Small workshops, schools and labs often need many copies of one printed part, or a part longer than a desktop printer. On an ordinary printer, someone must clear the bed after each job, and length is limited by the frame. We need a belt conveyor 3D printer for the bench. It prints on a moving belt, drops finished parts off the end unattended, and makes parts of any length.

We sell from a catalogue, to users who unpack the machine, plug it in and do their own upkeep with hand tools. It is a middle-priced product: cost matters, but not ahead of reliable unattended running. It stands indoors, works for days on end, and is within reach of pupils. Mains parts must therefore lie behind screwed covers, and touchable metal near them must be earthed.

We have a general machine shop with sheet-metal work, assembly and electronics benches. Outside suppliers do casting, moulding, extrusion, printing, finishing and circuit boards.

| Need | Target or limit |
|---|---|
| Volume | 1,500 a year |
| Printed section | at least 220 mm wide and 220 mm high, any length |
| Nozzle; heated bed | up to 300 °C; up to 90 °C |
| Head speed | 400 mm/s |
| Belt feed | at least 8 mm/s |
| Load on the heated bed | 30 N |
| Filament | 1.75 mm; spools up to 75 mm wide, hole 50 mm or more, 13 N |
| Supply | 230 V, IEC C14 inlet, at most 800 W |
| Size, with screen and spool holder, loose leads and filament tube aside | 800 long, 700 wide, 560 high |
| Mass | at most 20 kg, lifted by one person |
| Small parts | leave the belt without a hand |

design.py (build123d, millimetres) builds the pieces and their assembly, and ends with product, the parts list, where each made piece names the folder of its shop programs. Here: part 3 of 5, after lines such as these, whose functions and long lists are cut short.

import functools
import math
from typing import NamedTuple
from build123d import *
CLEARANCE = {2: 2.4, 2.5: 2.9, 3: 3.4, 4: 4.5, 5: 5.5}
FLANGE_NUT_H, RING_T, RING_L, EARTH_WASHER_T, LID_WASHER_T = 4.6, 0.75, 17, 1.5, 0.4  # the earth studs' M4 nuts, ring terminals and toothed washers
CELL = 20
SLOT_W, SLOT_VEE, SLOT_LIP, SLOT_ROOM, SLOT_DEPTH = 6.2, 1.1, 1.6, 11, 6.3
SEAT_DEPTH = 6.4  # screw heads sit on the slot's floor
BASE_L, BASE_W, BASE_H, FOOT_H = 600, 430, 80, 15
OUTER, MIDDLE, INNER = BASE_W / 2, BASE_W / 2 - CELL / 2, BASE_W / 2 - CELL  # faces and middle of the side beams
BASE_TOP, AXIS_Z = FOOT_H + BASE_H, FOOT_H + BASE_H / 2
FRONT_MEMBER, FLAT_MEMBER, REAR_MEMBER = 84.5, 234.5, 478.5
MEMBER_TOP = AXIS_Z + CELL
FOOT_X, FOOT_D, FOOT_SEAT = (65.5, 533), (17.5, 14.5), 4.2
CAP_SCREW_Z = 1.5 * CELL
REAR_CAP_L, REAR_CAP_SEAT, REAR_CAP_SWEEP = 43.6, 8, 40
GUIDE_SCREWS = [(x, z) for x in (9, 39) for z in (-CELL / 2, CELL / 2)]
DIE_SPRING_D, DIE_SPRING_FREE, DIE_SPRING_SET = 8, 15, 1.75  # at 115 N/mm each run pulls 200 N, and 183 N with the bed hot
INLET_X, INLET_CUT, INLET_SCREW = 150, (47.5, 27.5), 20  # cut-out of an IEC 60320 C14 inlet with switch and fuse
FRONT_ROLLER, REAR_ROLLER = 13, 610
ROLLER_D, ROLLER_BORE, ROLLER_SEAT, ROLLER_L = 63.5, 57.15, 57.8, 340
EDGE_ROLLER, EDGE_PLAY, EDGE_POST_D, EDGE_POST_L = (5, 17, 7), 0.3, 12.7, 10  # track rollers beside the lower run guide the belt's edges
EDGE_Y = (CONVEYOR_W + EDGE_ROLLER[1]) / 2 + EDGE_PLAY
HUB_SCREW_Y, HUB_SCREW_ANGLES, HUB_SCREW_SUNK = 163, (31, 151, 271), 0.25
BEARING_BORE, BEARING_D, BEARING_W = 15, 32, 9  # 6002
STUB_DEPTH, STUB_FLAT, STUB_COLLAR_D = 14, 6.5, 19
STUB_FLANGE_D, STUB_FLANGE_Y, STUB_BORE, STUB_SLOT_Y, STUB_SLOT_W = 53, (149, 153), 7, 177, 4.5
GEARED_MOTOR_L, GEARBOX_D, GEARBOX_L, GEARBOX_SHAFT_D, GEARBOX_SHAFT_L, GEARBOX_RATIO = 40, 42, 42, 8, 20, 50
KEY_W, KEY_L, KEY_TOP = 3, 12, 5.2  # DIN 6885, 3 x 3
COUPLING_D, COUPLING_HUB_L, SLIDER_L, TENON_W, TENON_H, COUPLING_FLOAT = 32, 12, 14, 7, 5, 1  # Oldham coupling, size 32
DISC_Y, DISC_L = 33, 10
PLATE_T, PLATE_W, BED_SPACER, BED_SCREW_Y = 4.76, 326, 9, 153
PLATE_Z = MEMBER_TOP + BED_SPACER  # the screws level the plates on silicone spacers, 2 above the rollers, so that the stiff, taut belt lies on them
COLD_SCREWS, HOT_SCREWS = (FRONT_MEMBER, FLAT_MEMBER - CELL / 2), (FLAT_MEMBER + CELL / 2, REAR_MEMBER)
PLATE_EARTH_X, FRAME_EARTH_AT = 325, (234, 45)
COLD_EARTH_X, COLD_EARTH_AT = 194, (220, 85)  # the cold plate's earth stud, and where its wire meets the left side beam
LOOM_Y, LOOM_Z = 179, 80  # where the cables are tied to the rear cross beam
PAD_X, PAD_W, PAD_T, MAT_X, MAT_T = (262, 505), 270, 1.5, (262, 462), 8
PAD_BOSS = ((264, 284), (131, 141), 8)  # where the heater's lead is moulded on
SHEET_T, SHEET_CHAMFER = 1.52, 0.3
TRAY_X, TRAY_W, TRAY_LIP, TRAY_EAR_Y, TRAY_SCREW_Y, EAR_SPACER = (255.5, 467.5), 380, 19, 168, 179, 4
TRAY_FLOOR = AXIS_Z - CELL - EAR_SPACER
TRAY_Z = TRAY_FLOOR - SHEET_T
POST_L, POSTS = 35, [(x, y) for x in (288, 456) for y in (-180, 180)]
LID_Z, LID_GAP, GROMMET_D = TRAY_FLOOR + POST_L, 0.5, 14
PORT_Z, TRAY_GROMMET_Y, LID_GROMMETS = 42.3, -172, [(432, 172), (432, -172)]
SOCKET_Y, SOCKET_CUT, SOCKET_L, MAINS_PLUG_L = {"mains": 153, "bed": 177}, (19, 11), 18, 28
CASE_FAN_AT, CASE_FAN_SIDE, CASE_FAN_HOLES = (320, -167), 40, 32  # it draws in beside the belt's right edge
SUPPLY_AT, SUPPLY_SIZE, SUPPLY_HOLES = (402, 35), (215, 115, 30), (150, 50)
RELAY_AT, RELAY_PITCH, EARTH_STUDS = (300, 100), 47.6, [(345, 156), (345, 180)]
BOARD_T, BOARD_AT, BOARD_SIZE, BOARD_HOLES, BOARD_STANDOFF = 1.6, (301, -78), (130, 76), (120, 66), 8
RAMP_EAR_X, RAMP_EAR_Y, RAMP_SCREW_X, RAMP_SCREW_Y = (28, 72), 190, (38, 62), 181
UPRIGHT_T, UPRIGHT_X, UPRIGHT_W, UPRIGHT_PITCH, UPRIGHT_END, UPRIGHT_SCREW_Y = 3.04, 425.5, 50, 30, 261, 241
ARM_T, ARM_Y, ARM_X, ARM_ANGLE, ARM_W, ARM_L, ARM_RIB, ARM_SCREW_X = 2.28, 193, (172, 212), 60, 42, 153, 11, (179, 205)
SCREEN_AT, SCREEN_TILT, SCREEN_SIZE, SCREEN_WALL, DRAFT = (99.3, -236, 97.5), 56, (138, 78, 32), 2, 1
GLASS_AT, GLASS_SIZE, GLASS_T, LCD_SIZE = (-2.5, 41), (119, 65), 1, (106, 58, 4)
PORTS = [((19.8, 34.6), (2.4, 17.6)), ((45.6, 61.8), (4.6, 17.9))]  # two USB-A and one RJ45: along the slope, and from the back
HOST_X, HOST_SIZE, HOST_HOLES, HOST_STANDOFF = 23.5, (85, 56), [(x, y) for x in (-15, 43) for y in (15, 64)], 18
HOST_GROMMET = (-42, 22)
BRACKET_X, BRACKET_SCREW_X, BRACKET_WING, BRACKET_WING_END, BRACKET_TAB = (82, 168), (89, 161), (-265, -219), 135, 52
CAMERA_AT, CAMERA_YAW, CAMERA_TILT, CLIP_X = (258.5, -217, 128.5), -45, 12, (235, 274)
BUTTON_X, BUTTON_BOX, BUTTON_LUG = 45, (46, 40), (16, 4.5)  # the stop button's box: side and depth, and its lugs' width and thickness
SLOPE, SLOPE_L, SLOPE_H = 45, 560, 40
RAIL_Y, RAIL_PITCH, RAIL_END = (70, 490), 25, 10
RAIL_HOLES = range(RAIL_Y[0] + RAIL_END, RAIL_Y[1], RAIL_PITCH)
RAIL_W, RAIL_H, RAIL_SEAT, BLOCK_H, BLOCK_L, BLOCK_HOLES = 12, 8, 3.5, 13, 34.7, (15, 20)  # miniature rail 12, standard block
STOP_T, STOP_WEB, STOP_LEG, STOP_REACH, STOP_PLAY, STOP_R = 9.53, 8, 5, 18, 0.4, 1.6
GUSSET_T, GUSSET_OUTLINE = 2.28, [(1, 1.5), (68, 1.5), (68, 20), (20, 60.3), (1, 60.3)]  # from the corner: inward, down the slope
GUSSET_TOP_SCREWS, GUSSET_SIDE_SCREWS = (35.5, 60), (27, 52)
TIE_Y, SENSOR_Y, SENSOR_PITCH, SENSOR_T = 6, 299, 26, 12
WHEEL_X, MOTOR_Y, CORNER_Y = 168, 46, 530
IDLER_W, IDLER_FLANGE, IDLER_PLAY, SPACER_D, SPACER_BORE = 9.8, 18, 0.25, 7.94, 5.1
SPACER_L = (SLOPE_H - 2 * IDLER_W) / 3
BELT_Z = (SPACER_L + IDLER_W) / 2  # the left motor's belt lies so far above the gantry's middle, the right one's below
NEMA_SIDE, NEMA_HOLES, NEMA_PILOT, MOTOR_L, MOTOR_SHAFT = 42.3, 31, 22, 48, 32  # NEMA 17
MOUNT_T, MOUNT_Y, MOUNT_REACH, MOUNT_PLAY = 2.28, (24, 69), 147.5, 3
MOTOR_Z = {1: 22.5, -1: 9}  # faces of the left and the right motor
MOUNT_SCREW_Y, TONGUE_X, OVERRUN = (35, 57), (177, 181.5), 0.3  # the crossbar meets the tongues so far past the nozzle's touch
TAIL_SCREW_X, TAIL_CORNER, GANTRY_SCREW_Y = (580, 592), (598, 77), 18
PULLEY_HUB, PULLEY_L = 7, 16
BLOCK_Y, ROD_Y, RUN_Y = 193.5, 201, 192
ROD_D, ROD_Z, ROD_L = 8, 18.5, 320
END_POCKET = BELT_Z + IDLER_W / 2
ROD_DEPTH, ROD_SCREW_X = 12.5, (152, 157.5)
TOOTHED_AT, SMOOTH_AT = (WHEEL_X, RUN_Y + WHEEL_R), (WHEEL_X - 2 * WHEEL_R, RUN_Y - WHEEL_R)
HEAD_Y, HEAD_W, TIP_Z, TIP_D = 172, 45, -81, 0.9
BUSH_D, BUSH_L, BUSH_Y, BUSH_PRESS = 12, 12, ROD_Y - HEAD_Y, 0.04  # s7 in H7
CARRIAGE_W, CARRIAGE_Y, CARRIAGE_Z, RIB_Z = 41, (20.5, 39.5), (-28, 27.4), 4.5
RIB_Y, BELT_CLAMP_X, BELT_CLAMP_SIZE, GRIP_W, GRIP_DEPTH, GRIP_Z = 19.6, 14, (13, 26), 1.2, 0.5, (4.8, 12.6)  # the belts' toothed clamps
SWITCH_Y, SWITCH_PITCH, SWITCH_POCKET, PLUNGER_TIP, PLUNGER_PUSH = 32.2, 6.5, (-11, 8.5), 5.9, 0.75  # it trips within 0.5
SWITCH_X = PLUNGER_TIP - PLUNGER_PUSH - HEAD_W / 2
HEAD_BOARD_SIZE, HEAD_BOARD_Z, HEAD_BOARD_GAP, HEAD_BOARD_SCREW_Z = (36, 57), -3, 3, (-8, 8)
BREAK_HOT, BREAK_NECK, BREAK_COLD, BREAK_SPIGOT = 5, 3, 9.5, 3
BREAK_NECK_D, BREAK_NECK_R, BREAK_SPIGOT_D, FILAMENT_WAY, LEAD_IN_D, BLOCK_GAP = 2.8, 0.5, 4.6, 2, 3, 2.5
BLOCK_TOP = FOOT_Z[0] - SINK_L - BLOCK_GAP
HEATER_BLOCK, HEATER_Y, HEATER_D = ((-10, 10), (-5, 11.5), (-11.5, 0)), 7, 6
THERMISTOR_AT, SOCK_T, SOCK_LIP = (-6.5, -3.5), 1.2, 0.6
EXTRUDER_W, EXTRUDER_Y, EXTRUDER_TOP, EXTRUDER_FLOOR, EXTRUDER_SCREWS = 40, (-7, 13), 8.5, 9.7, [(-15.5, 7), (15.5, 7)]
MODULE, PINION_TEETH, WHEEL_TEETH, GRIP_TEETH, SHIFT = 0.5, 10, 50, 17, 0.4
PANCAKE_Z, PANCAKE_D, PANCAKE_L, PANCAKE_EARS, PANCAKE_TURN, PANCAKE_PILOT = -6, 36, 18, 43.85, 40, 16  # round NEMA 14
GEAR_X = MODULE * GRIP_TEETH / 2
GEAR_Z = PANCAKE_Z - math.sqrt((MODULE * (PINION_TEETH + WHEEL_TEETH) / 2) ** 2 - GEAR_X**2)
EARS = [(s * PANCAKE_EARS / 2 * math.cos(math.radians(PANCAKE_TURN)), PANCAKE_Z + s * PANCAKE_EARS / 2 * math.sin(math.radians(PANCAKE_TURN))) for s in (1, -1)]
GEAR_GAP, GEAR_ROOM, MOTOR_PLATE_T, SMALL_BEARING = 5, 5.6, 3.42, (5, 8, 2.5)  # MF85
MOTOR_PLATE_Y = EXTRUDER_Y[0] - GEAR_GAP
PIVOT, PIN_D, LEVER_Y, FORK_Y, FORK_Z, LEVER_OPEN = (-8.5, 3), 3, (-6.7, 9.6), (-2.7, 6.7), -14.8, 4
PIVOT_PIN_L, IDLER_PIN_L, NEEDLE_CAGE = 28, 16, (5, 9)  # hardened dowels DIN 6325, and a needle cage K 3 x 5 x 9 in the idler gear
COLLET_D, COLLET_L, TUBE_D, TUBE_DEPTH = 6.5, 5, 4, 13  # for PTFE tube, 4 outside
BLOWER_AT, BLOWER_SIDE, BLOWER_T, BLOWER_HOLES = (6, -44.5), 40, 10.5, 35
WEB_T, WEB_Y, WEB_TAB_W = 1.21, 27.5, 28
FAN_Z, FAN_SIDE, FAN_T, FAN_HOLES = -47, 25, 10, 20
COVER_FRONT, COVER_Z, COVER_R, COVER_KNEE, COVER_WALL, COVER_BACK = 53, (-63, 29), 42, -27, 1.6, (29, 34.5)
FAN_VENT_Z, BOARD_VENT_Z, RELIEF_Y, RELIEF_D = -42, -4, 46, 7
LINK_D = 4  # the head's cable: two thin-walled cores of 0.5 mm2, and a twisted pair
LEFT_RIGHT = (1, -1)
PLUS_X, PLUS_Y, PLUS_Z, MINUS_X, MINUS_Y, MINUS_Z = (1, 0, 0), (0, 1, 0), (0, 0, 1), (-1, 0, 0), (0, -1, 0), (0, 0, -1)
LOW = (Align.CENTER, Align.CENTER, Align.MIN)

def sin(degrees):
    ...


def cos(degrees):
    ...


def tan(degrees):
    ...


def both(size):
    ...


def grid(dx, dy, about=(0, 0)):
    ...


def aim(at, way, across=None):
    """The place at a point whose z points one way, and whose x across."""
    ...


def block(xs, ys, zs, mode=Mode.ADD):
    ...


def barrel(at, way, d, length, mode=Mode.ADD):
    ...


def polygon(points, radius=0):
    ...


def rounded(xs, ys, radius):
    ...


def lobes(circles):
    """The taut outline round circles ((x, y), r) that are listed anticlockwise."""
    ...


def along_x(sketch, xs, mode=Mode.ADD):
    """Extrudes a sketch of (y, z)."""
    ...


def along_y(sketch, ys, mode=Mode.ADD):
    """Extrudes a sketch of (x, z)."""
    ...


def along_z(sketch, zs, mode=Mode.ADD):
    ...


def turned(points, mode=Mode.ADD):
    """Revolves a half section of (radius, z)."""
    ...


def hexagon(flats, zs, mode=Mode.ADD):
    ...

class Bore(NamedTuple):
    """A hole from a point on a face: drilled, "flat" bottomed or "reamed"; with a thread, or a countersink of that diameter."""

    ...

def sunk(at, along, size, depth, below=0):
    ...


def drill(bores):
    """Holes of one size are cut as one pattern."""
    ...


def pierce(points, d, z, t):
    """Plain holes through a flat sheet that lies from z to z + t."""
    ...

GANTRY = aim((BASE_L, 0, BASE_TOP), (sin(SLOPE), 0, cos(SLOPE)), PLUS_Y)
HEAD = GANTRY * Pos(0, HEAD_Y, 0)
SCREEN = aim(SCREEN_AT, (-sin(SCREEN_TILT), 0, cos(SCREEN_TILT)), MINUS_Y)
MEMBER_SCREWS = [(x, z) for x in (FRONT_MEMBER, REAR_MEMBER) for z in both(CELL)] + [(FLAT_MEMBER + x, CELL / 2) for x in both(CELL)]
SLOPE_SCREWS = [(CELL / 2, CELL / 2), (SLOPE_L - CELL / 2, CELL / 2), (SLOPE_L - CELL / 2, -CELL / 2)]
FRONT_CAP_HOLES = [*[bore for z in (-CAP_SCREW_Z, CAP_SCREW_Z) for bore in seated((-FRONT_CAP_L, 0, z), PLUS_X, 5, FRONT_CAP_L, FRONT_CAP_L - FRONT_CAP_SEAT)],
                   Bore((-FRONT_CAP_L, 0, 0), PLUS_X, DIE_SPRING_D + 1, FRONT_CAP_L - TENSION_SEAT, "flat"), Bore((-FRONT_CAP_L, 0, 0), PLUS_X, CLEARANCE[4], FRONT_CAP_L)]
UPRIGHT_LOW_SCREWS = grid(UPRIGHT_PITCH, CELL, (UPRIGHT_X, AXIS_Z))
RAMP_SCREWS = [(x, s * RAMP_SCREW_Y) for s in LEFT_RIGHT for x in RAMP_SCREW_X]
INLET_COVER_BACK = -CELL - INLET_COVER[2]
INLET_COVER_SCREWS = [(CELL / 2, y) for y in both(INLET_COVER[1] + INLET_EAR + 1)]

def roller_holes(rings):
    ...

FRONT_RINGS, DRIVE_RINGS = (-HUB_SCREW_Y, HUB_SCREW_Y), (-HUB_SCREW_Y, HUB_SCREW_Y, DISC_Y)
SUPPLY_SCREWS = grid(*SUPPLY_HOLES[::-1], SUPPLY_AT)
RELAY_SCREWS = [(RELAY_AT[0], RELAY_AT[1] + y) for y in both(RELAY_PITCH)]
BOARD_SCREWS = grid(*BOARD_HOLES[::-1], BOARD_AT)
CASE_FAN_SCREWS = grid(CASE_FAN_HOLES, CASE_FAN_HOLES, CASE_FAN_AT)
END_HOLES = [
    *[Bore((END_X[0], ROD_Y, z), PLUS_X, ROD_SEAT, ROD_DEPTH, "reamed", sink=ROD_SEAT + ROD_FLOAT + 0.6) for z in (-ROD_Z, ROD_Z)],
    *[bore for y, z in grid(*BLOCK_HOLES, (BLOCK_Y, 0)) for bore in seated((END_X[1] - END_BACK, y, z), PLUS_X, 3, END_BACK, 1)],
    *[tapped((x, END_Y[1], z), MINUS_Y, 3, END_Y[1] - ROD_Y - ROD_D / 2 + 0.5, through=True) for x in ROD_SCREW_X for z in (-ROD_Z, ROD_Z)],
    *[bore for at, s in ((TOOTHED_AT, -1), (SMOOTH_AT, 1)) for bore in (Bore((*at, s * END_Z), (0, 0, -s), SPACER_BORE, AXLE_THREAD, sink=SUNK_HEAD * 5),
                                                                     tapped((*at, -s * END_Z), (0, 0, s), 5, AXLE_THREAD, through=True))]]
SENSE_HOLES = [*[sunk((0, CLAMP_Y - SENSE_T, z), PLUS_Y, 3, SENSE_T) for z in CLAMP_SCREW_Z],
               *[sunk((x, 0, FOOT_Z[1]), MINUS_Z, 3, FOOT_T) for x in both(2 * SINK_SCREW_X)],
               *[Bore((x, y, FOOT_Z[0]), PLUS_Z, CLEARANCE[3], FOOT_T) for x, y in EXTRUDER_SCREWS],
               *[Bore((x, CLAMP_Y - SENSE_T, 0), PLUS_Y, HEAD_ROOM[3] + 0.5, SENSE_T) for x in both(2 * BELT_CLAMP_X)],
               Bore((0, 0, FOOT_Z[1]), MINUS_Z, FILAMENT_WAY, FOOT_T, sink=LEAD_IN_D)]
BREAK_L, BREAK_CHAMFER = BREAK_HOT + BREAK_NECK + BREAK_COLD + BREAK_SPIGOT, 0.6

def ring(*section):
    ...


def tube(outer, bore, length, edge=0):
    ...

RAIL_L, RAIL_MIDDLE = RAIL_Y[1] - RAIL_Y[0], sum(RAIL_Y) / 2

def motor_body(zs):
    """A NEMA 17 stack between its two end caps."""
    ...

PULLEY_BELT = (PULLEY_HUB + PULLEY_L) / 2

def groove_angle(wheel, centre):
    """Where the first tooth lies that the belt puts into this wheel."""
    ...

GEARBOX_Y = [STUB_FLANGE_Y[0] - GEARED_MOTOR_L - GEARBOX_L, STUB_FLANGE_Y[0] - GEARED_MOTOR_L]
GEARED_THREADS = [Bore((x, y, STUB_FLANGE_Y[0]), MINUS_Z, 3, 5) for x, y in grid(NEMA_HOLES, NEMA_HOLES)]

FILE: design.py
def geared_rotor(play=0):
    """Rotor, shaft and sun gear"""
    z = GEARBOX_Y[1]
    return ring((0, z - 10 - play), (2.5 + play / 4, z - 10 - play), (2.5 + play / 4, z + 9 - play), (12.8 + play, z + 9 - play), (12.8 + play, z + 29 + play),
                (2.5 + play / 4, z + 29 + play), (2.5 + play / 4, z + 35 + play), (0, z + 35 + play))


def geared_output():
    """The planet carriers, and the shaft with its key"""
    z, r = GEARBOX_Y[0], GEARBOX_SHAFT_D / 2
    with BuildPart() as output:
        turned([(0, z - GEARBOX_SHAFT_L), (r - 0.5, z - GEARBOX_SHAFT_L), (r, z - GEARBOX_SHAFT_L + 0.5), (r, z + 10), (16, z + 10), (16, GEARBOX_Y[1] - 4),
                (3, GEARBOX_Y[1] - 4), (3, GEARBOX_Y[1] - 10.5), (0, GEARBOX_Y[1] - 10.5)])
        block((-KEY_TOP, 0), both(KEY_W), (z - 1.5 - KEY_L, z - 1.5))
    return output.part


def geared_motor():
    with BuildPart() as motor:
        motor_body((GEARBOX_Y[1], STUB_FLANGE_Y[0]))
        barrel((0, 0, GEARBOX_Y[0]), PLUS_Z, GEARBOX_D, GEARBOX_L)
        barrel((0, 0, GEARBOX_Y[0]), PLUS_Z, GEARBOX_SHAFT_D + 0.06, 10, Mode.SUBTRACT)
        barrel((0, 0, GEARBOX_Y[0] + 9.8), PLUS_Z, 32.6, GEARBOX_L - 13.6, Mode.SUBTRACT)
        add(geared_rotor(0.2), mode=Mode.SUBTRACT)
        drill(GEARED_THREADS)
    return motor.part


SLIDER_Z = (DISC_L / 2 + COUPLING_FLOAT, DISC_L / 2 + COUPLING_FLOAT + SLIDER_L)  # from the drive disc's middle
COUPLING_THREAD = Bore((-COUPLING_D / 2, 0, SLIDER_Z[1] + COUPLING_HUB_L / 2), PLUS_X, 4, COUPLING_D / 2 - KEY_TOP)


def coupling_hub():
    z = SLIDER_Z[1]
    with BuildPart() as hub:
        barrel((0, 0, z - TENON_H), PLUS_Z, COUPLING_D, TENON_H + COUPLING_HUB_L)
        for s in LEFT_RIGHT:
            block((s * TENON_W / 2, s * COUPLING_D), both(COUPLING_D), (z - TENON_H, z), Mode.SUBTRACT)
        block((-KEY_TOP - 0.2, 0), both(KEY_W + 0.02), (z, z + COUPLING_HUB_L), Mode.SUBTRACT)
        drill([Bore((0, 0, z + COUPLING_HUB_L), MINUS_Z, GEARBOX_SHAFT_D + 0.02, TENON_H + COUPLING_HUB_L, sink=GEARBOX_SHAFT_D + 0.8), COUPLING_THREAD])
    return hub.part


def coupling_slider():
    def groove(z, inward):
        flank = [(TENON_W / 2 + 0.6, z), (TENON_W / 2, z + 0.6 * inward), (TENON_W / 2, z + (TENON_H + 0.2) * inward)]
        return polygon(flank + [(-x, at) for x, at in flank[::-1]])

    with BuildPart() as slider:
        barrel((0, 0, SLIDER_Z[0]), PLUS_Z, COUPLING_D, SLIDER_L)
        barrel((0, 0, SLIDER_Z[0]), PLUS_Z, GEARBOX_SHAFT_D + 3, SLIDER_L, Mode.SUBTRACT)
        along_x(groove(SLIDER_Z[0], 1), both(2 * COUPLING_D), Mode.SUBTRACT)
        along_y(groove(SLIDER_Z[1], -1), both(2 * COUPLING_D), Mode.SUBTRACT)
    return slider.part


# ================================================================ Bought units: the head
def spur(teeth, shift, zs, turn=0):
    """Involute teeth of 20 degrees, with 0.04 of backlash; the first points at that turn."""
    r = MODULE * teeth / 2
    base, root, tip = r * cos(20), r + MODULE * (shift - 1.25), r + MODULE * (shift + 0.9)
    involute = lambda radius: math.sqrt(max(radius / base, 1) ** 2 - 1) - math.acos(min(base / radius, 1))
    half = lambda radius: math.degrees((MODULE * (math.pi / 2 + 2 * shift * tan(20)) - 0.04) / (2 * r) + involute(r) - involute(radius))
    flank = [root, *[max(root, base) + (tip - max(root, base)) * k / 3 for k in (1, 2, 3)]]
    tooth = [(radius, -half(radius)) for radius in flank] + [(radius, half(radius)) for radius in flank[::-1]]
    along_z(polygon([(radius * cos(a), radius * sin(a)) for k in range(teeth) for radius, da in tooth for a in [turn + da + 360 * k / teeth]]), zs)


TO_PINION = math.degrees(math.atan2(GEAR_Z - PANCAKE_Z, -GEAR_X))  # the gears are drawn with z along the head's Y, and y against its Z
GRIP_TEETH_Y, PANCAKE_Y = (2.7, 6.3), MOTOR_PLATE_Y - MOTOR_PLATE_T


def hobbed(ends):
    """A roller with the groove that grips the filament, and a relief beside its teeth."""
    turned([(0, ends[0]), (4, ends[0]), (4, -1.2), (3.5, -0.3), (3.5, 0.3), (4, 1.2), (4, ends[1] - 0.7), (3.5, ends[1] - 0.7), (3.5, ends[1]), (0, ends[1])])


def drive_gear():
    shoulders = (MOTOR_PLATE_Y + 0.75, EXTRUDER_FLOOR - 0.75)  # 0.3 of play between the bearings
    with BuildPart() as gear:
        barrel((0, 0, MOTOR_PLATE_Y - 2), PLUS_Z, SMALL_BEARING[0] - 0.01, EXTRUDER_FLOOR - MOTOR_PLATE_Y + 4)
        barrel((0, 0, shoulders[0]), PLUS_Z, 6, shoulders[1] - shoulders[0])
        spur(WHEEL_TEETH, -SHIFT, (MOTOR_PLATE_Y + 1, MOTOR_PLATE_Y + 4), TO_PINION + 180 / WHEEL_TEETH)
        hobbed((FORK_Y[0] + 0.1, GRIP_TEETH_Y[0]))
        spur(GRIP_TEETH, 0, GRIP_TEETH_Y, 180)
    return gear.part


def idler_gear():
    with BuildPart() as gear:
        hobbed((FORK_Y[0] + 0.1, GRIP_TEETH_Y[0]))
        spur(GRIP_TEETH, 0, GRIP_TEETH_Y, 180 / GRIP_TEETH)
        barrel((0, 0, GRIP_TEETH_Y[1]), PLUS_Z, 6, FORK_Y[1] - 0.1 - GRIP_TEETH_Y[1])
        Hole(NEEDLE_CAGE[0] / 2)
    return gear.part


def needle_cage():
    """Needles and cage as one"""
    return tube(NEEDLE_CAGE[0], PIN_D + 0.02, NEEDLE_CAGE[1])


def pancake_rotor(play=0):
    z = PANCAKE_Y
    with BuildPart() as rotor:
        barrel((0, 0, z - PANCAKE_L + 2 - play), PLUS_Z, 3 + play / 4, PANCAKE_L + 2 + play)
        barrel((0, 0, z - PANCAKE_L + 5 - play), PLUS_Z, 18 + 2 * play, PANCAKE_L - 10 + 2 * play)
        if not play:
            spur(PINION_TEETH, SHIFT, (MOTOR_PLATE_Y + 0.4, MOTOR_PLATE_Y + 4.5), TO_PINION + 180)
    return rotor.part


def pancake_motor():
    r, ears = PANCAKE_D / 2, [(x, PANCAKE_Z - z) for x, z in EARS]
    with BuildPart() as motor:
        turned([(0, PANCAKE_Y + 1.5), (PANCAKE_PILOT / 2, PANCAKE_Y + 1.5), (PANCAKE_PILOT / 2, PANCAKE_Y), (r, PANCAKE_Y), (r, PANCAKE_Y - 5), (r - 0.3, PANCAKE_Y - 5), (r - 0.3, PANCAKE_Y - 13),
                (r, PANCAKE_Y - 13), (r, PANCAKE_Y - PANCAKE_L + 0.8), (r - 0.8, PANCAKE_Y - PANCAKE_L), (0, PANCAKE_Y - PANCAKE_L)])
        for ear in ears:
            along_z(lobes([((0, 0), r - 6), (ear, 3.6)]), (PANCAKE_Y - 2, PANCAKE_Y))
        pierce(ears, 3.2, PANCAKE_Y - 2, 2)
        add(pancake_rotor(0.2), mode=Mode.SUBTRACT)
    return motor.part


NOZZLE_SEAT = BLOCK_TOP - BREAK_HOT - TIP_Z  # above the tip


def nozzle():
    with BuildPart() as part:
        turned([(0, 0), (TIP_D / 2, 0), (2.2, 3), (2.5, 5.5), (2.4, 9.5), (3, 9.5), (3, NOZZLE_SEAT - 0.5), (2.5, NOZZLE_SEAT), (0, NOZZLE_SEAT)])
        hexagon(7, (5.5, 8.5))
        turned([(0, 0), (0.2, 0), (0.2, 0.8), (FILAMENT_WAY / 2, 3), (FILAMENT_WAY / 2, NOZZLE_SEAT), (0, NOZZLE_SEAT)], Mode.SUBTRACT)
    return part.part


BREAK_NECK_Z = (BREAK_HOT, BREAK_HOT + BREAK_NECK)


def heat_break():
    """Its spigot is screwed tight on the floor of the sink's bore, and the nozzle against its other end. The neck passes 1.2 W at 215 C."""
    r, shoulder = BREAK_SPIGOT_D / 2, BREAK_L - BREAK_SPIGOT
    with BuildPart() as part:
        turned([(0, BREAK_L), (r, BREAK_L), (r, shoulder), (3, shoulder - 3 + r), (3, BREAK_CHAMFER), (3 - BREAK_CHAMFER, 0), (0, 0)])
        revolve(Plane.XZ * rounded((BREAK_NECK_D / 2, 4), BREAK_NECK_Z, BREAK_NECK_R), Axis.Z, mode=Mode.SUBTRACT)
        drill([Bore((0, 0, BREAK_L), MINUS_Z, FILAMENT_WAY, BREAK_L, sink=LEAD_IN_D)])
    return part.part


def heater_sock():
    """Pulled on from below, until its lip closes over the block. It is slit for the cartridge's leads and the thermistor."""
    xs, ys, zs = HEATER_BLOCK
    wider = lambda span, by: (span[0] - by, span[1] + by)
    with BuildPart() as sock:
        block(wider(xs, SOCK_T), wider(ys, SOCK_T), wider(zs, SOCK_T))
        chamfer(sock.faces().sort_by(Axis.Z)[0].edges(), 1)
        block(xs, ys, zs, Mode.SUBTRACT)
        block(wider(xs, -SOCK_LIP), wider(ys, -SOCK_LIP), (0, SOCK_T), Mode.SUBTRACT)
        barrel((0, 0, zs[0]), MINUS_Z, 9, SOCK_T, Mode.SUBTRACT)
        block((0, 2 * xs[1]), [HEATER_Y + y for y in both(HEATER_D - 1)], ((zs[0] - HEATER_D) / 2, SOCK_T), Mode.SUBTRACT)
        block([THERMISTOR_AT[0] + x for x in both(6.2)], (2 * ys[0], 0), (THERMISTOR_AT[1] - 3.1, SOCK_T), Mode.SUBTRACT)
    return sock.part


def thermistor():
    with BuildPart() as part:
        hexagon(5, (0, 4))
        barrel((0, 0, 0), MINUS_Z, 3, 3.2)
    return part.part


def slab(xs, ys, zs, radius=0):
    with BuildPart() as part:
        along_z(rounded(xs, ys, radius), zs)
    return part.part


def collet():
    r = TUBE_D / 2
    return ring((r, -COLLET_L), (COLLET_D / 2 - 0.3, -COLLET_L), (COLLET_D / 2 + 0.045, 0.3 - COLLET_L), (COLLET_D / 2 + 0.045, 0), (2.7, 0), (2.7, 1), (3.6, 1), (3.6, 2), (r, 2))


RELIEF_L = 13


def strain_relief():
    r, bore = RELIEF_D / 2, LINK_D / 2
    ribs = [(bore + wall - k * 0.15, 2 + 2.2 * k + z) for k in range(5) for wall, z in ((1.1, 0), (1.1, 0.9), (2, 0.9), (2, 2.2))]
    return ring((bore, -COVER_WALL - 1.4), (r + 0.4, -COVER_WALL - 1.4), (r + 0.9, -COVER_WALL - 0.1), (r, -COVER_WALL - 0.1), (r, 0), (r + 1, 0), (r + 1, 2), *ribs, (bore, RELIEF_L))


def switch_case():
    with BuildPart() as case:
        along_z(rounded(both(12.8), (-1.5, 5), 0.4), (0, 5.8))
        for x in (-5.08, 0, 5.08):
            block((x - 0.25, x + 0.25), (-5, -1.5), (2.3, 3.5))
        pierce([(x, 0) for x in both(SWITCH_PITCH)], 2, 0, 5.8)
        barrel((-1.5, 5, 2.9), MINUS_Y, 1.7, 2.2, Mode.SUBTRACT)
    return case.part


def switch_plunger():
    with BuildPart() as plunger:
        barrel((-1.5, PLUNGER_TIP, 2.9), MINUS_Y, 1.6, 2.1)
        fillet(plunger.edges().sort_by(Axis.Y)[-1], 0.3)
    return plunger.part


def fan_frame(side, holes, hole_d):
    """It blows out at its struts, toward -z."""
    hub, tip = side / 4, side / 2 - 1
    with BuildPart() as frame:
        along_z(rounded(both(side), both(side), 2), (0, FAN_T))
        Hole(tip)
        Cylinder(hub, 1.6, align=LOW)
        with PolarLocations((hub + tip) / 2, 3, 90):
            Box(tip - hub + 1, 2, 1.6, align=LOW)
        pierce(grid(holes, holes), hole_d, 0, FAN_T)
    return frame.part


def fan_rotor(side):
    root, tip = side / 4 - 1, side / 2 - 2
    with BuildPart() as rotor:
        barrel((0, 0, 1.6), PLUS_Z, side / 2, FAN_T - 2.1)
        with Locations(*[Rot(0, 0, k * 360 / 7) * Pos((root + tip) / 2, 0, 5.7) * Rot(-40, 0, 0) for k in range(7)]):
            Box(tip - root, 0.6, 7.6)
    return rotor.part


@functools.cache
def blower_housing():
    """It draws in at its outer face and blows toward -y."""
    half = BLOWER_SIDE / 2
    with BuildPart() as housing:
        for zs, under in (((0, BLOWER_T - 1.3), 0), ((BLOWER_T - 1.3, BLOWER_T - 1), 0.6), ((BLOWER_T - 1, BLOWER_T), 0)):  # body, seam and cover plate
            along_z(rounded(both(BLOWER_SIDE - under), both(BLOWER_SIDE - under), 2.5), zs)
        barrel((0, 0, 1), PLUS_Z, 35, BLOWER_T - 2, Mode.SUBTRACT)
        block(both(28), (-half, 0), (1, BLOWER_T - 1), Mode.SUBTRACT)
        barrel((0, 0, BLOWER_T), MINUS_Z, 26.5, 1, Mode.SUBTRACT)
        pierce(grid(BLOWER_HOLES, BLOWER_HOLES), 2.3, 0, BLOWER_T)
    return housing.part


@functools.cache
def blower_wheel():
    with BuildPart() as wheel:
        turned([(0, 1), (3, 1), (3, 1.4), (15.5, 1.4), (15.5, 2.2), (8.8, 2.2), (8.8, BLOWER_T - 1.2), (8.2, BLOWER_T - 0.6), (0.8, BLOWER_T - 0.6), (0, BLOWER_T - 1)])
        with Locations(*[Rot(0, 0, k * 360 / 27) * Pos(12.4, 0, 2) * Rot(0, 0, 25) for k in range(27)]):
            Box(5.6, 0.6, BLOWER_T - 3.4, align=LOW)
    return wheel.part


# ================================================================ Bought units: the electrics
SUPPLY_THREADS = [Bore((x, y, 0), PLUS_Z, 4, 4) for x, y in grid(*SUPPLY_HOLES)]
SUPPLY_ENDS = {name: (SUPPLY_SIZE[0] / 2 - 8.5, 3 - SUPPLY_SIZE[1] / 2 + 9.5 * (k + 0.5), SUPPLY_SIZE[2] - 10.5) for k, name in enumerate(("L", "N", "PE", "V-", "V-2", "V-3", "V+", "V+2", "V+3"))}
RELAY_ENDS = {name: (x, y, 17) for name, (x, y) in zip(("in+", "in-", "line", "load"), grid(RELAY_PITCH + 1, 25.4))}
INLET_ENDS = {"L": (-4, 17.5, -32), "N": (4, 17.5, -32), "PE": (0, -11.5, -32)}


def supply():
    length, width, height = SUPPLY_SIZE
    edge = length / 2 - 17
    with BuildPart() as part:
        block((-length / 2, edge), both(width), (0, height))
        block(both(length), both(width), (0, 1.5))
        block((edge, edge + 15), (2.25 - width / 2, 89.25 - width / 2), (0, height - 13))
        with Locations(*SUPPLY_ENDS.values()):
            Cylinder(3.3, 2.5, align=(Align.CENTER, Align.CENTER, Align.MAX))
        with Locations(*[(edge + 7.5, 3 - width / 2 + 9.5 * k, 0) for k in range(10)]):
            Box(15, 1.5, height - 5, align=LOW)
        with Locations((-8.5, 0, height)):
            with GridLocations(8, 32, 23, 3):
                Box(4, 26, 2, mode=Mode.SUBTRACT)
        drill(SUPPLY_THREADS)
    return part.part


def relay():
    with BuildPart() as part:
        along_z(rounded(both(60), both(45), 2), (0, 23))
        for s in LEFT_RIGHT:
            block((s * (RELAY_PITCH / 2 - 5), s * 30), both(10), (3, 23), Mode.SUBTRACT)
        for x, y, z in RELAY_ENDS.values():
            with Locations((x * 1.1, y, z - 3)):
                Box(17, 11, 10, align=LOW, mode=Mode.SUBTRACT)
            barrel((x, y, z), MINUS_Z, 7, 3)
        pierce([(x, 0) for x in both(RELAY_PITCH)], CLEARANCE[4], 0, 3)
    return part.part


def bed_heater():
    xs, ys, height = PAD_BOSS
    with BuildPart() as pad:
        along_z(rounded(PAD_X, both(PAD_W), 5), (0, PAD_T))
        along_z(rounded(xs, ys, 2), (PAD_T - height, PAD_T))
    return pad.part


SOCKET_ROOM, LATCH_Z = (SOCKET_CUT[0] - 3, SOCKET_CUT[1] - 3, 10), (-7, -4)


@functools.cache
def mains_socket():
    """It snaps into the wall from +z."""
    w, h = (size - 0.2 for size in SOCKET_CUT)
    with BuildPart() as socket:
        block(both(w + 2), both(h + 3), (0, 2))
        block(both(w), both(h), (-SOCKET_L, 0))
        along_y(polygon([(-w / 2, -6), (w / 2, -6), (w / 2 + 0.6, -SHEET_T), (-w / 2 - 0.6, -SHEET_T)]), both(5))
        block(both(SOCKET_ROOM[0]), both(SOCKET_ROOM[1]), (-SOCKET_ROOM[2], 2), Mode.SUBTRACT)
        block(both(4.2), (0, h), LATCH_Z, Mode.SUBTRACT)
    return socket.part


@functools.cache
def mains_plug():
    """Its latch's button and its keying ribs are left out"""
    w, h, depth = SOCKET_ROOM
    with BuildPart() as plug:
        block(both(w - 0.1), both(h - 0.1), (0.2 - depth, 2))
        along_x(polygon([(0, LATCH_Z[0] + 0.2), (h / 2 - 0.05, LATCH_Z[0] + 0.2), (h / 2 + 0.5, LATCH_Z[1]), (0, LATCH_Z[1])]), both(4))
        along_y(polygon([(-9.5, 2), (9.5, 2), (9.5, MAINS_PLUG_L - 10), (5.5, MAINS_PLUG_L), (-5.5, MAINS_PLUG_L), (-9.5, MAINS_PLUG_L - 10)], 1), both(12))
    return plug.part


def inlet():
    with BuildPart() as part:
        along_z(lobes([((INLET_SCREW, 0), 5), ((13.5, 23.75), 2), ((-13.5, 23.75), 2), ((-INLET_SCREW, 0), 5), ((-13.5, -23.75), 2), ((13.5, -23.75), 2)]), (0, 3))
        along_z(rounded(both(INLET_CUT[1] - 0.4), both(INLET_CUT[0] - 0.4), 2.3), (-24, 0))
        along_z(polygon([(-12.3, -21.8), (12.3, -21.8), (12.3, -10.2), (7.3, -5.2), (-7.3, -5.2), (-12.3, -10.2)]), (-13.5, 3), Mode.SUBTRACT)
        for x, y in ((-7, -15.5), (7, -15.5), (0, -11.5)):
            block((x - 1, x + 1), (y - 2, y + 2), (-13.5, 1.5))
        for x, y, z in INLET_ENDS.values():
            block((x - 0.4, x + 0.4), (y - 2.4, y + 2.4), (z, -24))
        block(both(19.2), (7.5, 20.5), (-1, 3), Mode.SUBTRACT)
        block(both(24), (-3.7, 4.3), (2.4, 3), Mode.SUBTRACT)  # the fuse drawer
        drill([sunk((x, 0, 3), MINUS_Z, 3, 3) for x in both(2 * INLET_SCREW)])
    return part.part


def inlet_rocker():
    with BuildPart() as rocker:
        along_y(polygon([(-8.8, 3.8), (0, 3.8), (8.8, 6.5), (8.2, -1), (-8.2, -1)]), (7.7, 20.3))
    return rocker.part


def display():
    depth = SCREEN_SIZE[2]
    with BuildPart() as part:
        along_z(rounded(*[[at + v for v in both(size)] for at, size in zip(GLASS_AT, GLASS_SIZE)], 0.8), (depth - GLASS_T, depth))
        block(*[[at + v for v in both(size)] for at, size in zip(GLASS_AT, LCD_SIZE)], (depth - GLASS_T - LCD_SIZE[2], depth - GLASS_T))
    return part.part


HOST_EDGE, HOST_Y = HOST_X + HOST_SIZE[0] / 2, (HOST_HOLES[0][1] + HOST_HOLES[1][1]) / 2
USB_Y, USB_Z, USB_SHELL = sum(PORTS[0][0]) / 2, (6, 14.2), (12, 4.5)


def host_board():
    with BuildPart() as host:
        along_z(rounded((HOST_EDGE - HOST_SIZE[0], HOST_EDGE), [HOST_Y + y for y in both(HOST_SIZE[1])], 3), (HOST_STANDOFF, HOST_STANDOFF + BOARD_T))
        pierce(HOST_HOLES, 3.2, HOST_STANDOFF, BOARD_T)
        block((6, 26), (32, 52), (HOST_STANDOFF - 8, HOST_STANDOFF))  # the processor's heat sink
        block((HOST_EDGE - HOST_SIZE[0], HOST_EDGE - HOST_SIZE[0] + 6), (24, 36), (HOST_STANDOFF - 6, HOST_STANDOFF))  # the link's socket
    return host.part


def host_sockets():
    with BuildPart() as sockets:
        for ys, zs in PORTS:
            block((HOST_EDGE - 17, HOST_EDGE + 0.4), (ys[0] + 0.3, ys[1] - 0.3), (zs[0] + 0.3, HOST_STANDOFF))
        for z in USB_Z:
            block((HOST_EDGE - 9, HOST_EDGE + 0.4), [USB_Y + y for y in both(USB_SHELL[0])], [z + v for v in both(USB_SHELL[1])], Mode.SUBTRACT)
        (y0, y1), (z0, z1) = PORTS[1]
        block((HOST_EDGE - 13, HOST_EDGE + 0.4), (y0 + 2.2, y1 - 2.2), (z0 + 3.5, z1 - 1.8), Mode.SUBTRACT)
        block((HOST_EDGE - 13, HOST_EDGE + 0.4), (y0 + 5.5, y1 - 5.5), (z0 + 1.2, z1 - 1.8), Mode.SUBTRACT)
    return sockets.part


USB_L = 32


def usb_plug():
    """Along x, from the grip's front."""
    with BuildPart() as plug:
        block((-12, 0), both(USB_SHELL[0]), both(USB_SHELL[1]))
        along_z(polygon([(0, -7.5), (15, -7.5), (21, -4.5), (21, 4.5), (15, 7.5), (0, 7.5)], 1), both(7.5))
        barrel((21, 0, 0), PLUS_X, 4.6, USB_L - 21)
        for k in range(4):
            barrel((22 + 2.6 * k, 0, 0), PLUS_X, 6.8 - 0.4 * k, 1.6)
    return plug.part


CAMERA = Pos(*CAMERA_AT) * Rot(0, 0, CAMERA_YAW) * Rot(0, CAMERA_TILT, 0)  # it looks along +y
CAMERA_SIZE, CAMERA_LEAD = (22, 29, 25), (9, -5, -8)


def camera_head():
    w, length, h = CAMERA_SIZE
    with BuildPart() as head:
        along_x(rounded(both(length), both(h), 11), both(w))
        chamfer(head.faces().sort_by(Axis.X)[-1].edges(), 3)
        barrel((0, length / 2 - 4, 0), PLUS_Y, 14, 7)
        barrel((0, length / 2 + 3, 0), MINUS_Y, 9, 1.5, Mode.SUBTRACT)
        barrel((0, 0, 2 - h / 2), MINUS_Z, 12.5, 8)
    return head.part


def camera_clip():
    """Its lip hooks over the side beam, and its hinged flap presses on the outer face."""
    top, hinge = BASE_TOP, (-243, BASE_TOP + 6)
    foot = (CAMERA * Pos(0, 0, -CAMERA_SIZE[2] / 2 - 6)).position
    with BuildPart() as clip:
        along_x(polygon([(3 - INNER, top - 7), (3 - INNER, top + 7), (-INNER - 12, top + 10), (hinge[0], top + 10), (hinge[0], top + 4), (-OUTER - 3, top + 4), (-OUTER, top),
                         (-INNER, top), (-INNER, top - 7)]), CLIP_X)
        barrel((CLIP_X[0], *hinge), PLUS_X, 9, CLIP_X[1] - CLIP_X[0])
        along_x(polygon([(hinge[0] - 2, top + 3), (-235, top - 7), (-219, top - 20), (-OUTER, top - 20), (-OUTER, top - 11), (-228, top - 3), (hinge[0] + 4, top + 5)]), CLIP_X)
        for x in (CLIP_X[0] + 9, CLIP_X[1] - 9.5):
            block((x, x + 0.5), (hinge[0] - 5, hinge[0] - 3), (top, top + 12), Mode.SUBTRACT)
        barrel(foot, -Plane(CAMERA).z_dir, 7, 8)
    return clip.part


def button_box():
    """The stop button's, with a lug above and one below."""
    (side, depth), (w, t) = BUTTON_BOX, BUTTON_LUG
    with BuildPart() as box:
        along_z(rounded(both(side), both(side), 3), (0, depth))
        along_z(rounded(both(w), both(2 * CAP_SCREW_Z + 12), 3), (0, t))
        pierce([(0, y) for y in both(2 * CAP_SCREW_Z)], CLEARANCE[4], 0, t)
    return box.part


def stop_button():
    z = BUTTON_BOX[1]
    return ring((0, z), (8, z), (8, z + 6), (15, z + 8), (15, z + 14), (11, z + 18), (0, z + 18))


SENSOR_SCREWS, SENSOR_Z = [(SENSOR_Y + y, CELL / 2) for y in both(SENSOR_PITCH)], (-13, 26)


def run_out_sensor():
    middle = OUTER + SENSOR_T / 2
    with BuildPart() as sensor:
        along_x(rounded((SENSOR_Y - 17, SENSOR_Y + 17), SENSOR_Z, 4), (OUTER, OUTER + SENSOR_T))
        barrel((middle, SENSOR_Y, SENSOR_Z[0] - 6), PLUS_Z, TUBE_D, 6)
        drill([Bore((middle, SENSOR_Y, SENSOR_Z[0] - 6), PLUS_Z, FILAMENT_WAY, SENSOR_Z[1] - SENSOR_Z[0] + 6), Bore((middle, SENSOR_Y, SENSOR_Z[1]), MINUS_Z, TUBE_D, 8),
               *[Bore((OUTER, y, z), PLUS_X, CLEARANCE[3], SENSOR_T) for y, z in SENSOR_SCREWS]])
    return sensor.part


# ================================================================ Where everything goes
FLIP, TURNED_OVER = Rot(180, 0, 0), Rot(0, 180, 0)
FRONT, REAR = (aim((x, 0, AXIS_Z), PLUS_Y, MINUS_X) for x in (FRONT_ROLLER, REAR_ROLLER))
SIDE = {s: Pos(0, s * MIDDLE, AXIS_Z) for s in LEFT_RIGHT}
HAND = {1: GANTRY, -1: GANTRY * TURNED_OVER}  # what is drawn for the left side, and the same on the right
INLET = aim((INLET_X, OUTER, AXIS_Z), PLUS_Y, PLUS_Z)
BUTTON = aim((BUTTON_X, -OUTER, AXIS_Z), MINUS_Y, PLUS_X)
SUPPLY, RELAY = (Pos(*xy, TRAY_FLOOR) * Rot(0, 0, 90) for xy in (SUPPLY_AT, RELAY_AT))
BOARD = Pos(*BOARD_AT, TRAY_Z + BOARD_STANDOFF) * Rot(0, 0, 90)
HEAD_BOARD = HEAD * aim((0, CARRIAGE_Y[1] + HEAD_BOARD_GAP, HEAD_BOARD_Z), PLUS_Y, MINUS_X)
SWITCH = HEAD * aim((SWITCH_X, SWITCH_Y, 0), PLUS_Y, MINUS_Z)
HEATER, FAN = HEAD * Pos(0, 0, BLOCK_TOP), HEAD * aim((0, WEB_Y - FAN_T, FAN_Z), PLUS_Y, PLUS_X)  # it draws through the cover's rosette and blows on the sink
USB = SCREEN * Pos(HOST_EDGE + 3.4, USB_Y, USB_Z[0])
MOTOR = {s: GANTRY * aim((s * WHEEL_X, MOTOR_Y, MOTOR_Z[s]), MINUS_Z, MINUS_X) for s in LEFT_RIGHT}
SHAFT = {s: MOTOR[s] * Rot(0, 0, -s * groove_angle(1, (WHEEL_X, MOTOR_Y))) for s in LEFT_RIGHT}
PULLEY = {s: SHAFT[s] * Pos(0, 0, MOTOR_Z[s] - s * BELT_Z - PULLEY_BELT) for s in LEFT_RIGHT}
IDLERS = {2: (WHEEL_X, CORNER_Y), 3: (-WHEEL_X, CORNER_Y), 4: (-WHEEL_X, TOOTHED_AT[1])}  # the toothed ones, as a belt meets them
MAT_TOP, GAUGE_AT, LINK_PLUG = PLATE_Z - PAD_T, (12, -22), Pos(525, 188, 79)
CONVEYOR_PLUG, THERMISTOR_PLUG = Pos(552, 182, 60), Pos(392, -178, 72)
SOCKETS = {name: aim((TRAY_X[0], y, PORT_Z), MINUS_X, PLUS_Y) for name, y in SOCKET_Y.items()}
CASE_FAN, CORD_GRIP = Pos(*CASE_FAN_AT, TRAY_FLOOR + FAN_T) * FLIP, INLET * Pos(0, 0, INLET_COVER_BACK) * FLIP


def gear_place(x, z):
    return HEAD * aim((x, 0, z), PLUS_Y, PLUS_X)


def into(frame, bores, below=0):
    """Places for the screws of these holes, with their heads at the mouths or so far below."""
    return [frame * aim(Vector(b.at) + Vector(b.along) * below, -Vector(b.along)) for b in bores]


def on_seats(frame, bores):
    return [place for b in bores if b.kind == "flat" for place in into(frame, [b], b.depth)]


def upward(points, z, frame=Location()):
    return [frame * Pos(x, y, z) for x, y in points]


class Fixing(NamedTuple):
    """A screw through so much grip into a hammer nut; the face's z points out of the beam, its x along the slot."""

    beam: str
    face: Location
    size: int
    grip: float


def in_side_beam(side, x, y, z, out, size, grip):
    return Fixing(f"Side beam {'left' if side > 0 else 'right'}-1", aim((x, side * y, z), out, PLUS_X), size, grip)


def in_slope_beam(side, x, y, z, out, size, grip):
    return Fixing(f"Slope beam {'left' if side > 0 else 'right'}-1", GANTRY * aim((side * x, y, z), out, PLUS_Y), size, grip)


def in_member(x, y, up, size, grip):
    """In the top of a cross beam of the base, or in its underside."""
    k = 1 + (x > FRONT_MEMBER) + (x == REAR_MEMBER)
    z = MEMBER_TOP if up > 0 else MEMBER_TOP - CELL * (1 if k == 2 else 2)
    return Fixing(f"Cross beam-{k}", aim((x, y, z), (0, 0, up), PLUS_Y), size, grip)

FIXINGS = {
    "Foot screw": [in_side_beam(s, x, MIDDLE, FOOT_H, MINUS_Z, 4, FOOT_SEAT) for s in LEFT_RIGHT for x in FOOT_X],
    "Ramp screw": [in_side_beam(s, x, INNER, FOOT_H + CELL / 2, (0, -s, 0), 4, SHEET_T) for s in LEFT_RIGHT for x in RAMP_SCREW_X],
    "Tail screw": [in_side_beam(s, x, INNER, BASE_TOP - CELL / 2, (0, -s, 0), 4, MOUNT_T) for s in LEFT_RIGHT for x in TAIL_SCREW_X],
    "Arm screw": [in_side_beam(1, x, MIDDLE, BASE_TOP, PLUS_Z, 4, ARM_T) for x in ARM_SCREW_X],
    "Bracket screw": [in_side_beam(-1, x, MIDDLE, BASE_TOP, PLUS_Z, 4, ARM_T) for x in BRACKET_SCREW_X],
    "Upright screw": [*[in_side_beam(s, x, OUTER, z, (0, s, 0), 5, UPRIGHT_T) for s in LEFT_RIGHT for x, z in UPRIGHT_LOW_SCREWS],
                      *[in_slope_beam(s, OUTER, UPRIGHT_SCREW_Y, z, (s, 0, 0), 5, UPRIGHT_T) for s in LEFT_RIGHT for z in both(CELL)]],
    "Bed screw": [in_member(x, s * BED_SCREW_Y, 1, 4, BED_SPACER + PLATE_T) for s in LEFT_RIGHT for x in COLD_SCREWS + HOT_SCREWS],
    "Tray screw": [in_member(HOT_SCREWS[0], s * TRAY_SCREW_Y, -1, 4, SHEET_T) for s in LEFT_RIGHT],
    "Ear screw": [in_member(REAR_MEMBER, s * TRAY_SCREW_Y, -1, 4, EAR_SPACER + SHEET_T) for s in LEFT_RIGHT],
    "Edge screw": [in_member(x, s * EDGE_Y, -1, 5, EDGE_POST_L + EDGE_ROLLER[2]) for s in LEFT_RIGHT for x in (FRONT_MEMBER, REAR_MEMBER)],
    "Inlet cover screw": [in_side_beam(1, INLET_X + y, INNER, AXIS_Z + x, MINUS_Y, 4, EARTH_WASHER_T + SHEET_T) for x, y in INLET_COVER_SCREWS],
    "Rail screw": [in_slope_beam(s, INNER, y, 0, (-s, 0, 0), 3, RAIL_SEAT) for s in LEFT_RIGHT for y in RAIL_HOLES],
    "Stop screw": [in_slope_beam(s, MIDDLE, RAIL_Y[1] + STOP_T / 2, up * SLOPE_H / 2, (0, 0, up), 4, STOP_LEG) for s in LEFT_RIGHT for up in (1, -1)],
    "Gusset screw": [fixing for s in LEFT_RIGHT for up in (1, -1) for fixing in (
        *[in_slope_beam(s, MIDDLE, SLOPE_L - y, up * SLOPE_H / 2, (0, 0, up), 4, GUSSET_T) for y in GUSSET_SIDE_SCREWS],
        *[Fixing("Cross beam-4", GANTRY * aim((s * (OUTER - x), SLOPE_L - CELL / 2, up * SLOPE_H / 2), (0, 0, up), PLUS_X), 4, GUSSET_T) for x in GUSSET_TOP_SCREWS])],
    "Saddle screw": [in_slope_beam(s, MIDDLE, TIE_Y, SLOPE_H / 2, PLUS_Z, 3, 3) for s in LEFT_RIGHT]
    + [Fixing("Cross beam-3", aim((REAR_MEMBER + CELL / 2, s * LOOM_Y, AXIS_Z + CELL / 2), PLUS_X, PLUS_Y), 3, 3) for s in LEFT_RIGHT],
    "Frame earth screw": [in_side_beam(1, x, INNER, z, MINUS_Y, 4, EARTH_WASHER_T + RING_T) for x, z in (FRAME_EARTH_AT, COLD_EARTH_AT)],
    "Sensor screw": [in_slope_beam(1, OUTER, y, z, PLUS_X, 3, SENSOR_T) for y, z in SENSOR_SCREWS],
    "Button screw": [in_side_beam(-1, BUTTON_X, OUTER, AXIS_Z + z, MINUS_Y, 4, BUTTON_LUG[1]) for z in both(2 * CAP_SCREW_Z)],
}
SLOT_NUTS = {f"Slot nut M{size}": [fixing for fixings in FIXINGS.values() for fixing in fixings if fixing.size == size] for size in (3, 4, 5)}
HUBS = [roller * Rot(0, 0, HUB_SCREW_ANGLES[0]) * end * Pos(0, 0, ROLLER_L / 2) for roller in (FRONT, REAR) for end in (Location(), FLIP)]
DISC = REAR * Pos(0, 0, DISC_Y) * Rot(0, 0, HUB_SCREW_ANGLES[0])
BLOWERS = [HEAD * aim((s * HEAD_W / 2, *BLOWER_AT), (s, 0, 0), (0, s, 0)) for s in LEFT_RIGHT]
STUDS = [*[Pos(*xy, TRAY_FLOOR) for xy in EARTH_STUDS], *[Pos(x, BED_SCREW_Y, PLATE_Z) * FLIP for x in (PLATE_EARTH_X, COLD_EARTH_X)]]
STUD_RINGS = [(180, 0), (185,), (180,), (270,)]  # where each stud's wires point: mains socket and supply, the bed's socket, and the hot and the cold plate's own

PLACES = {
    **{name: [f.face * Pos(0, 0, f.grip) for f in fixings] for name, fixings in FIXINGS.items()},
    **{name: [f.face * Pos(0, 0, -SLOT_LIP) for f in fixings] for name, fixings in SLOT_NUTS.items()},
    # base
    "Cross beam": [aim((FRONT_MEMBER, -INNER, AXIS_Z), PLUS_Z, PLUS_Y), aim((FLAT_MEMBER, -INNER, AXIS_Z + CELL / 2), PLUS_X, PLUS_Y), aim((REAR_MEMBER, -INNER, AXIS_Z), PLUS_Z, PLUS_Y),
                   GANTRY * Pos(-INNER, SLOPE_L - CELL / 2, 0)],
    "Member screw": [SIDE[s] * aim((x, s * (CELL / 2 - SEAT_DEPTH), z), (0, s, 0)) for s in LEFT_RIGHT for x, z in MEMBER_SCREWS],
    "Tension guide": [aim((0, s * INNER, AXIS_Z), (0, -s, 0), PLUS_X) for s in LEFT_RIGHT],
    "Guide screw": [SIDE[s] * aim((x, s * (CELL / 2 - SEAT_DEPTH), z), (0, s, 0)) for s in LEFT_RIGHT for x, z in GUIDE_SCREWS],
    "Front cap screw": [place for s in LEFT_RIGHT for place in on_seats(SIDE[s], FRONT_CAP_HOLES)[:2]],
    "Tension spring": [on_seats(SIDE[s], FRONT_CAP_HOLES)[2] for s in LEFT_RIGHT],
    "Tension screw": [on_seats(SIDE[s], FRONT_CAP_HOLES)[2] * Pos(0, 0, DIE_SPRING_FREE - DIE_SPRING_SET) for s in LEFT_RIGHT],
    "Rear cap screw": [SIDE[s] * aim((BASE_L + REAR_CAP_SEAT, 0, z), PLUS_X) for s in LEFT_RIGHT for z in both(2 * CAP_SCREW_Z)],
    "Stub set screw": [aim((REAR_ROLLER + STUB_FLAT + 8, s * (INNER + STUB_DEPTH / 2), AXIS_Z), PLUS_X) for s in LEFT_RIGHT],
    "Foot": [f.face * FLIP for f in FIXINGS["Foot screw"]],
    "Bed spacer": [f.face for f in FIXINGS["Bed screw"]],
    "Upright": [aim((0, y, 0), MINUS_Y, PLUS_X) for y in (OUTER + UPRIGHT_T, -OUTER)],
    "Tail plate": [aim((0, y, 0), MINUS_Y, PLUS_X) for y in (INNER, MOUNT_T - INNER)],
    "Ramp bracket": [Pos(sum(RAMP_SCREW_X) / 2, s * INNER, 0) * Rot(0, 0, 90 - 90 * s) for s in LEFT_RIGHT],
    "Ramp nut": upward(RAMP_SCREWS, FOOT_H + 2 * SHEET_T),
    "Ramp floor screw": [place * FLIP for place in upward(RAMP_SCREWS, FOOT_H)],
    # rollers
    "Edge post": [f.face for f in FIXINGS["Edge screw"]],
    "Edge roller": [f.face * Pos(0, 0, EDGE_POST_L) for f in FIXINGS["Edge screw"]],
    "Roller hub": HUBS,
    "Bearing outer ring": [hub * Pos(0, 0, -BEARING_W) for hub in HUBS],
    "Circlip": HUBS,
    "Front roller screw": into(FRONT, roller_holes(FRONT_RINGS), HUB_SCREW_SUNK),
    "Drive roller screw": into(REAR, roller_holes(DRIVE_RINGS), HUB_SCREW_SUNK),
    "Stub screw": upward(grid(NEMA_HOLES, NEMA_HOLES), STUB_FLANGE_Y[1], REAR),
    "Coupling set screw": into(DISC, [COUPLING_THREAD], COUPLING_THREAD.depth - 8),
    # electronics case
    "Inlet screw": upward([(x, 0) for x in both(2 * INLET_SCREW)], 3, INLET),
    "Inlet nut": [place * FLIP for place in upward([(x, 0) for x in both(2 * INLET_SCREW)], -CELL, INLET)],
    "Ear spacer": [f.face for f in FIXINGS["Ear screw"]],
    "Mains socket": list(SOCKETS.values()),
    "Mains plug": list(SOCKETS.values()),
    "Case fan screw": [place * FLIP for place in upward(CASE_FAN_SCREWS, TRAY_Z)],
    "Case fan nut": upward(CASE_FAN_SCREWS, TRAY_FLOOR + FAN_T),
    "Supply screw": [place * FLIP for place in upward(SUPPLY_SCREWS, TRAY_Z)],
    "Relay nut": [place * FLIP for place in upward(RELAY_SCREWS, TRAY_Z)],
    "Post nut": [place * FLIP for place in upward(POSTS, TRAY_Z)],
    "Relay screw": upward(RELAY_SCREWS, TRAY_FLOOR + 3),
    "Board standoff": upward(BOARD_SCREWS, TRAY_Z),
    "Board screw": upward(BOARD_SCREWS, TRAY_Z + BOARD_STANDOFF + BOARD_T),
    "Lid post": upward(POSTS, TRAY_FLOOR),
    "Lid washer": upward(POSTS, LID_Z + SHEET_T),
    "Lid screw": upward(POSTS, LID_Z + SHEET_T + LID_WASHER_T),
    "Earth screw": [place * FLIP for place in upward(EARTH_STUDS, TRAY_Z)],
    "Plate earth screw": [Pos(x, BED_SCREW_Y, PLATE_Z + PLATE_T) for x in (PLATE_EARTH_X, COLD_EARTH_X)],
    "Earth nut": [stud * Pos(0, 0, z) for stud, rings in zip(STUDS, STUD_RINGS) for z in (0, FLANGE_NUT_H + len(rings) * RING_T)],
    "Earth washer": [f.face for name in ("Frame earth screw", "Inlet cover screw") for f in FIXINGS[name]],
    "Ring terminal": [stud * Pos(0, 0, FLANGE_NUT_H + k * RING_T) * Rot(0, 0, angle) for stud, rings in zip(STUDS, STUD_RINGS) for k, angle in enumerate(rings)]
    + [f.face * Pos(0, 0, EARTH_WASHER_T) * Rot(0, 0, 180) for f in FIXINGS["Frame earth screw"]],
    "Grommet": [aim((TRAY_X[0], TRAY_GROMMET_Y, PORT_Z), MINUS_X), *upward(LID_GROMMETS, LID_Z + SHEET_T), SCREEN * Pos(*HOST_GROMMET) * FLIP],
    # gantry
    "Slope screw": [GANTRY * aim((s * (OUTER - SEAT_DEPTH), y, z), (s, 0, 0)) for s in LEFT_RIGHT for y, z in SLOPE_SCREWS],
    "End plug": [GANTRY * aim((s * MIDDLE, SLOPE_L, 0), PLUS_Z, PLUS_Y) for s in LEFT_RIGHT],
    "Tie saddle": [f.face for f in FIXINGS["Saddle screw"]],
    "Rail": [HAND[s] * aim((INNER, RAIL_MIDDLE, 0), MINUS_X, PLUS_Y) for s in LEFT_RIGHT],
    "Rail block": [HAND[s] * aim((INNER, BLOCK_Y, 0), MINUS_X, PLUS_Y) for s in LEFT_RIGHT],
    "Y stop": [HAND[s] * aim((INNER, RAIL_Y[1], 0), PLUS_Y, PLUS_X) for s in LEFT_RIGHT],
    "Gusset": [HAND[s] * aim((OUTER, SLOPE_L, z), PLUS_Z, MINUS_X) for s in LEFT_RIGHT for z in (SLOPE_H / 2, -SLOPE_H / 2 - GUSSET_T)],
    "Corner axle": [GANTRY * Pos(s * WHEEL_X, CORNER_Y, -SLOPE_H / 2 - GUSSET_T) * FLIP for s in LEFT_RIGHT],
    "Corner nut": [GANTRY * Pos(s * WHEEL_X, CORNER_Y, SLOPE_H / 2 + GUSSET_T) for s in LEFT_RIGHT],
    "Idler spacer": [GANTRY * Pos(s * WHEEL_X, CORNER_Y, k * (SPACER_L + IDLER_W) - SLOPE_H / 2) for s in LEFT_RIGHT for k in range(3)],
    "Toothed idler": [HAND[s] * Pos(*xy, BELT_Z) * Rot(0, 0, groove_angle(wheel, xy)) for s in LEFT_RIGHT for wheel, xy in IDLERS.items()],
    "Smooth idler": [HAND[s] * Pos(*SMOOTH_AT, BELT_Z) for s in LEFT_RIGHT],
    "Mount screw": [GANTRY * aim((s * (INNER - MOUNT_T), y, -CELL / 2), (-s, 0, 0)) for s in LEFT_RIGHT for y in MOUNT_SCREW_Y],
    "Gantry screw": [GANTRY * aim((s * (INNER - MOUNT_T), GANTRY_SCREW_Y, -CELL / 2), (-s, 0, 0)) for s in LEFT_RIGHT],
    "Motor screw": [place for s in LEFT_RIGHT for place in upward(grid(NEMA_HOLES, NEMA_HOLES), MOUNT_T, MOTOR[s])],
    "Pulley set screw": [PULLEY[s] * aim((x * (reach + 5), y * (reach + 5), PULLEY_HUB / 2), (x, y, 0)) for s in LEFT_RIGHT for x, y, reach in ((1, 0, 2), (0, 1, 2.5))],
    # crossbar
    "Rod": [GANTRY * aim((-ROD_L / 2, ROD_Y, z), PLUS_X) for z in both(2 * ROD_Z)],
    "Rod set screw": [HAND[s] * aim((x, ROD_Y + ROD_D / 2 + 3, z), PLUS_Y) for s in LEFT_RIGHT for x in ROD_SCREW_X for z in both(2 * ROD_Z)],
    "Block screw": [place for s in LEFT_RIGHT for place in on_seats(HAND[s], END_HOLES)],
    "Idler axle": [place for s in LEFT_RIGHT for place in into(HAND[s], [b for b in END_HOLES if b.d == SPACER_BORE])],
    "Long spacer": [HAND[s] * Pos(*xy, z) for s in LEFT_RIGHT for xy, z in ((TOOTHED_AT, IDLER_W - END_POCKET), (SMOOTH_AT, IDLER_PLAY - END_POCKET))],
    # head
    "Bush": [HEAD * aim((s * (HEAD_W / 2 - BUSH_L), BUSH_Y, z), (s, 0, 0)) for s in LEFT_RIGHT for z in both(2 * ROD_Z)],
    "Belt clamp": [HEAD * aim((x, RIB_Y, 0), MINUS_Y, PLUS_X) for x in both(2 * BELT_CLAMP_X)],
    "Belt clamp screw": [HEAD * aim((x, RIB_Y - SHEET_T, 0), MINUS_Y) for x in both(2 * BELT_CLAMP_X)],
    "Clamp screw": into(HEAD, SENSE_HOLES[:2]),
    "Sink screw": into(HEAD, SENSE_HOLES[2:4]),
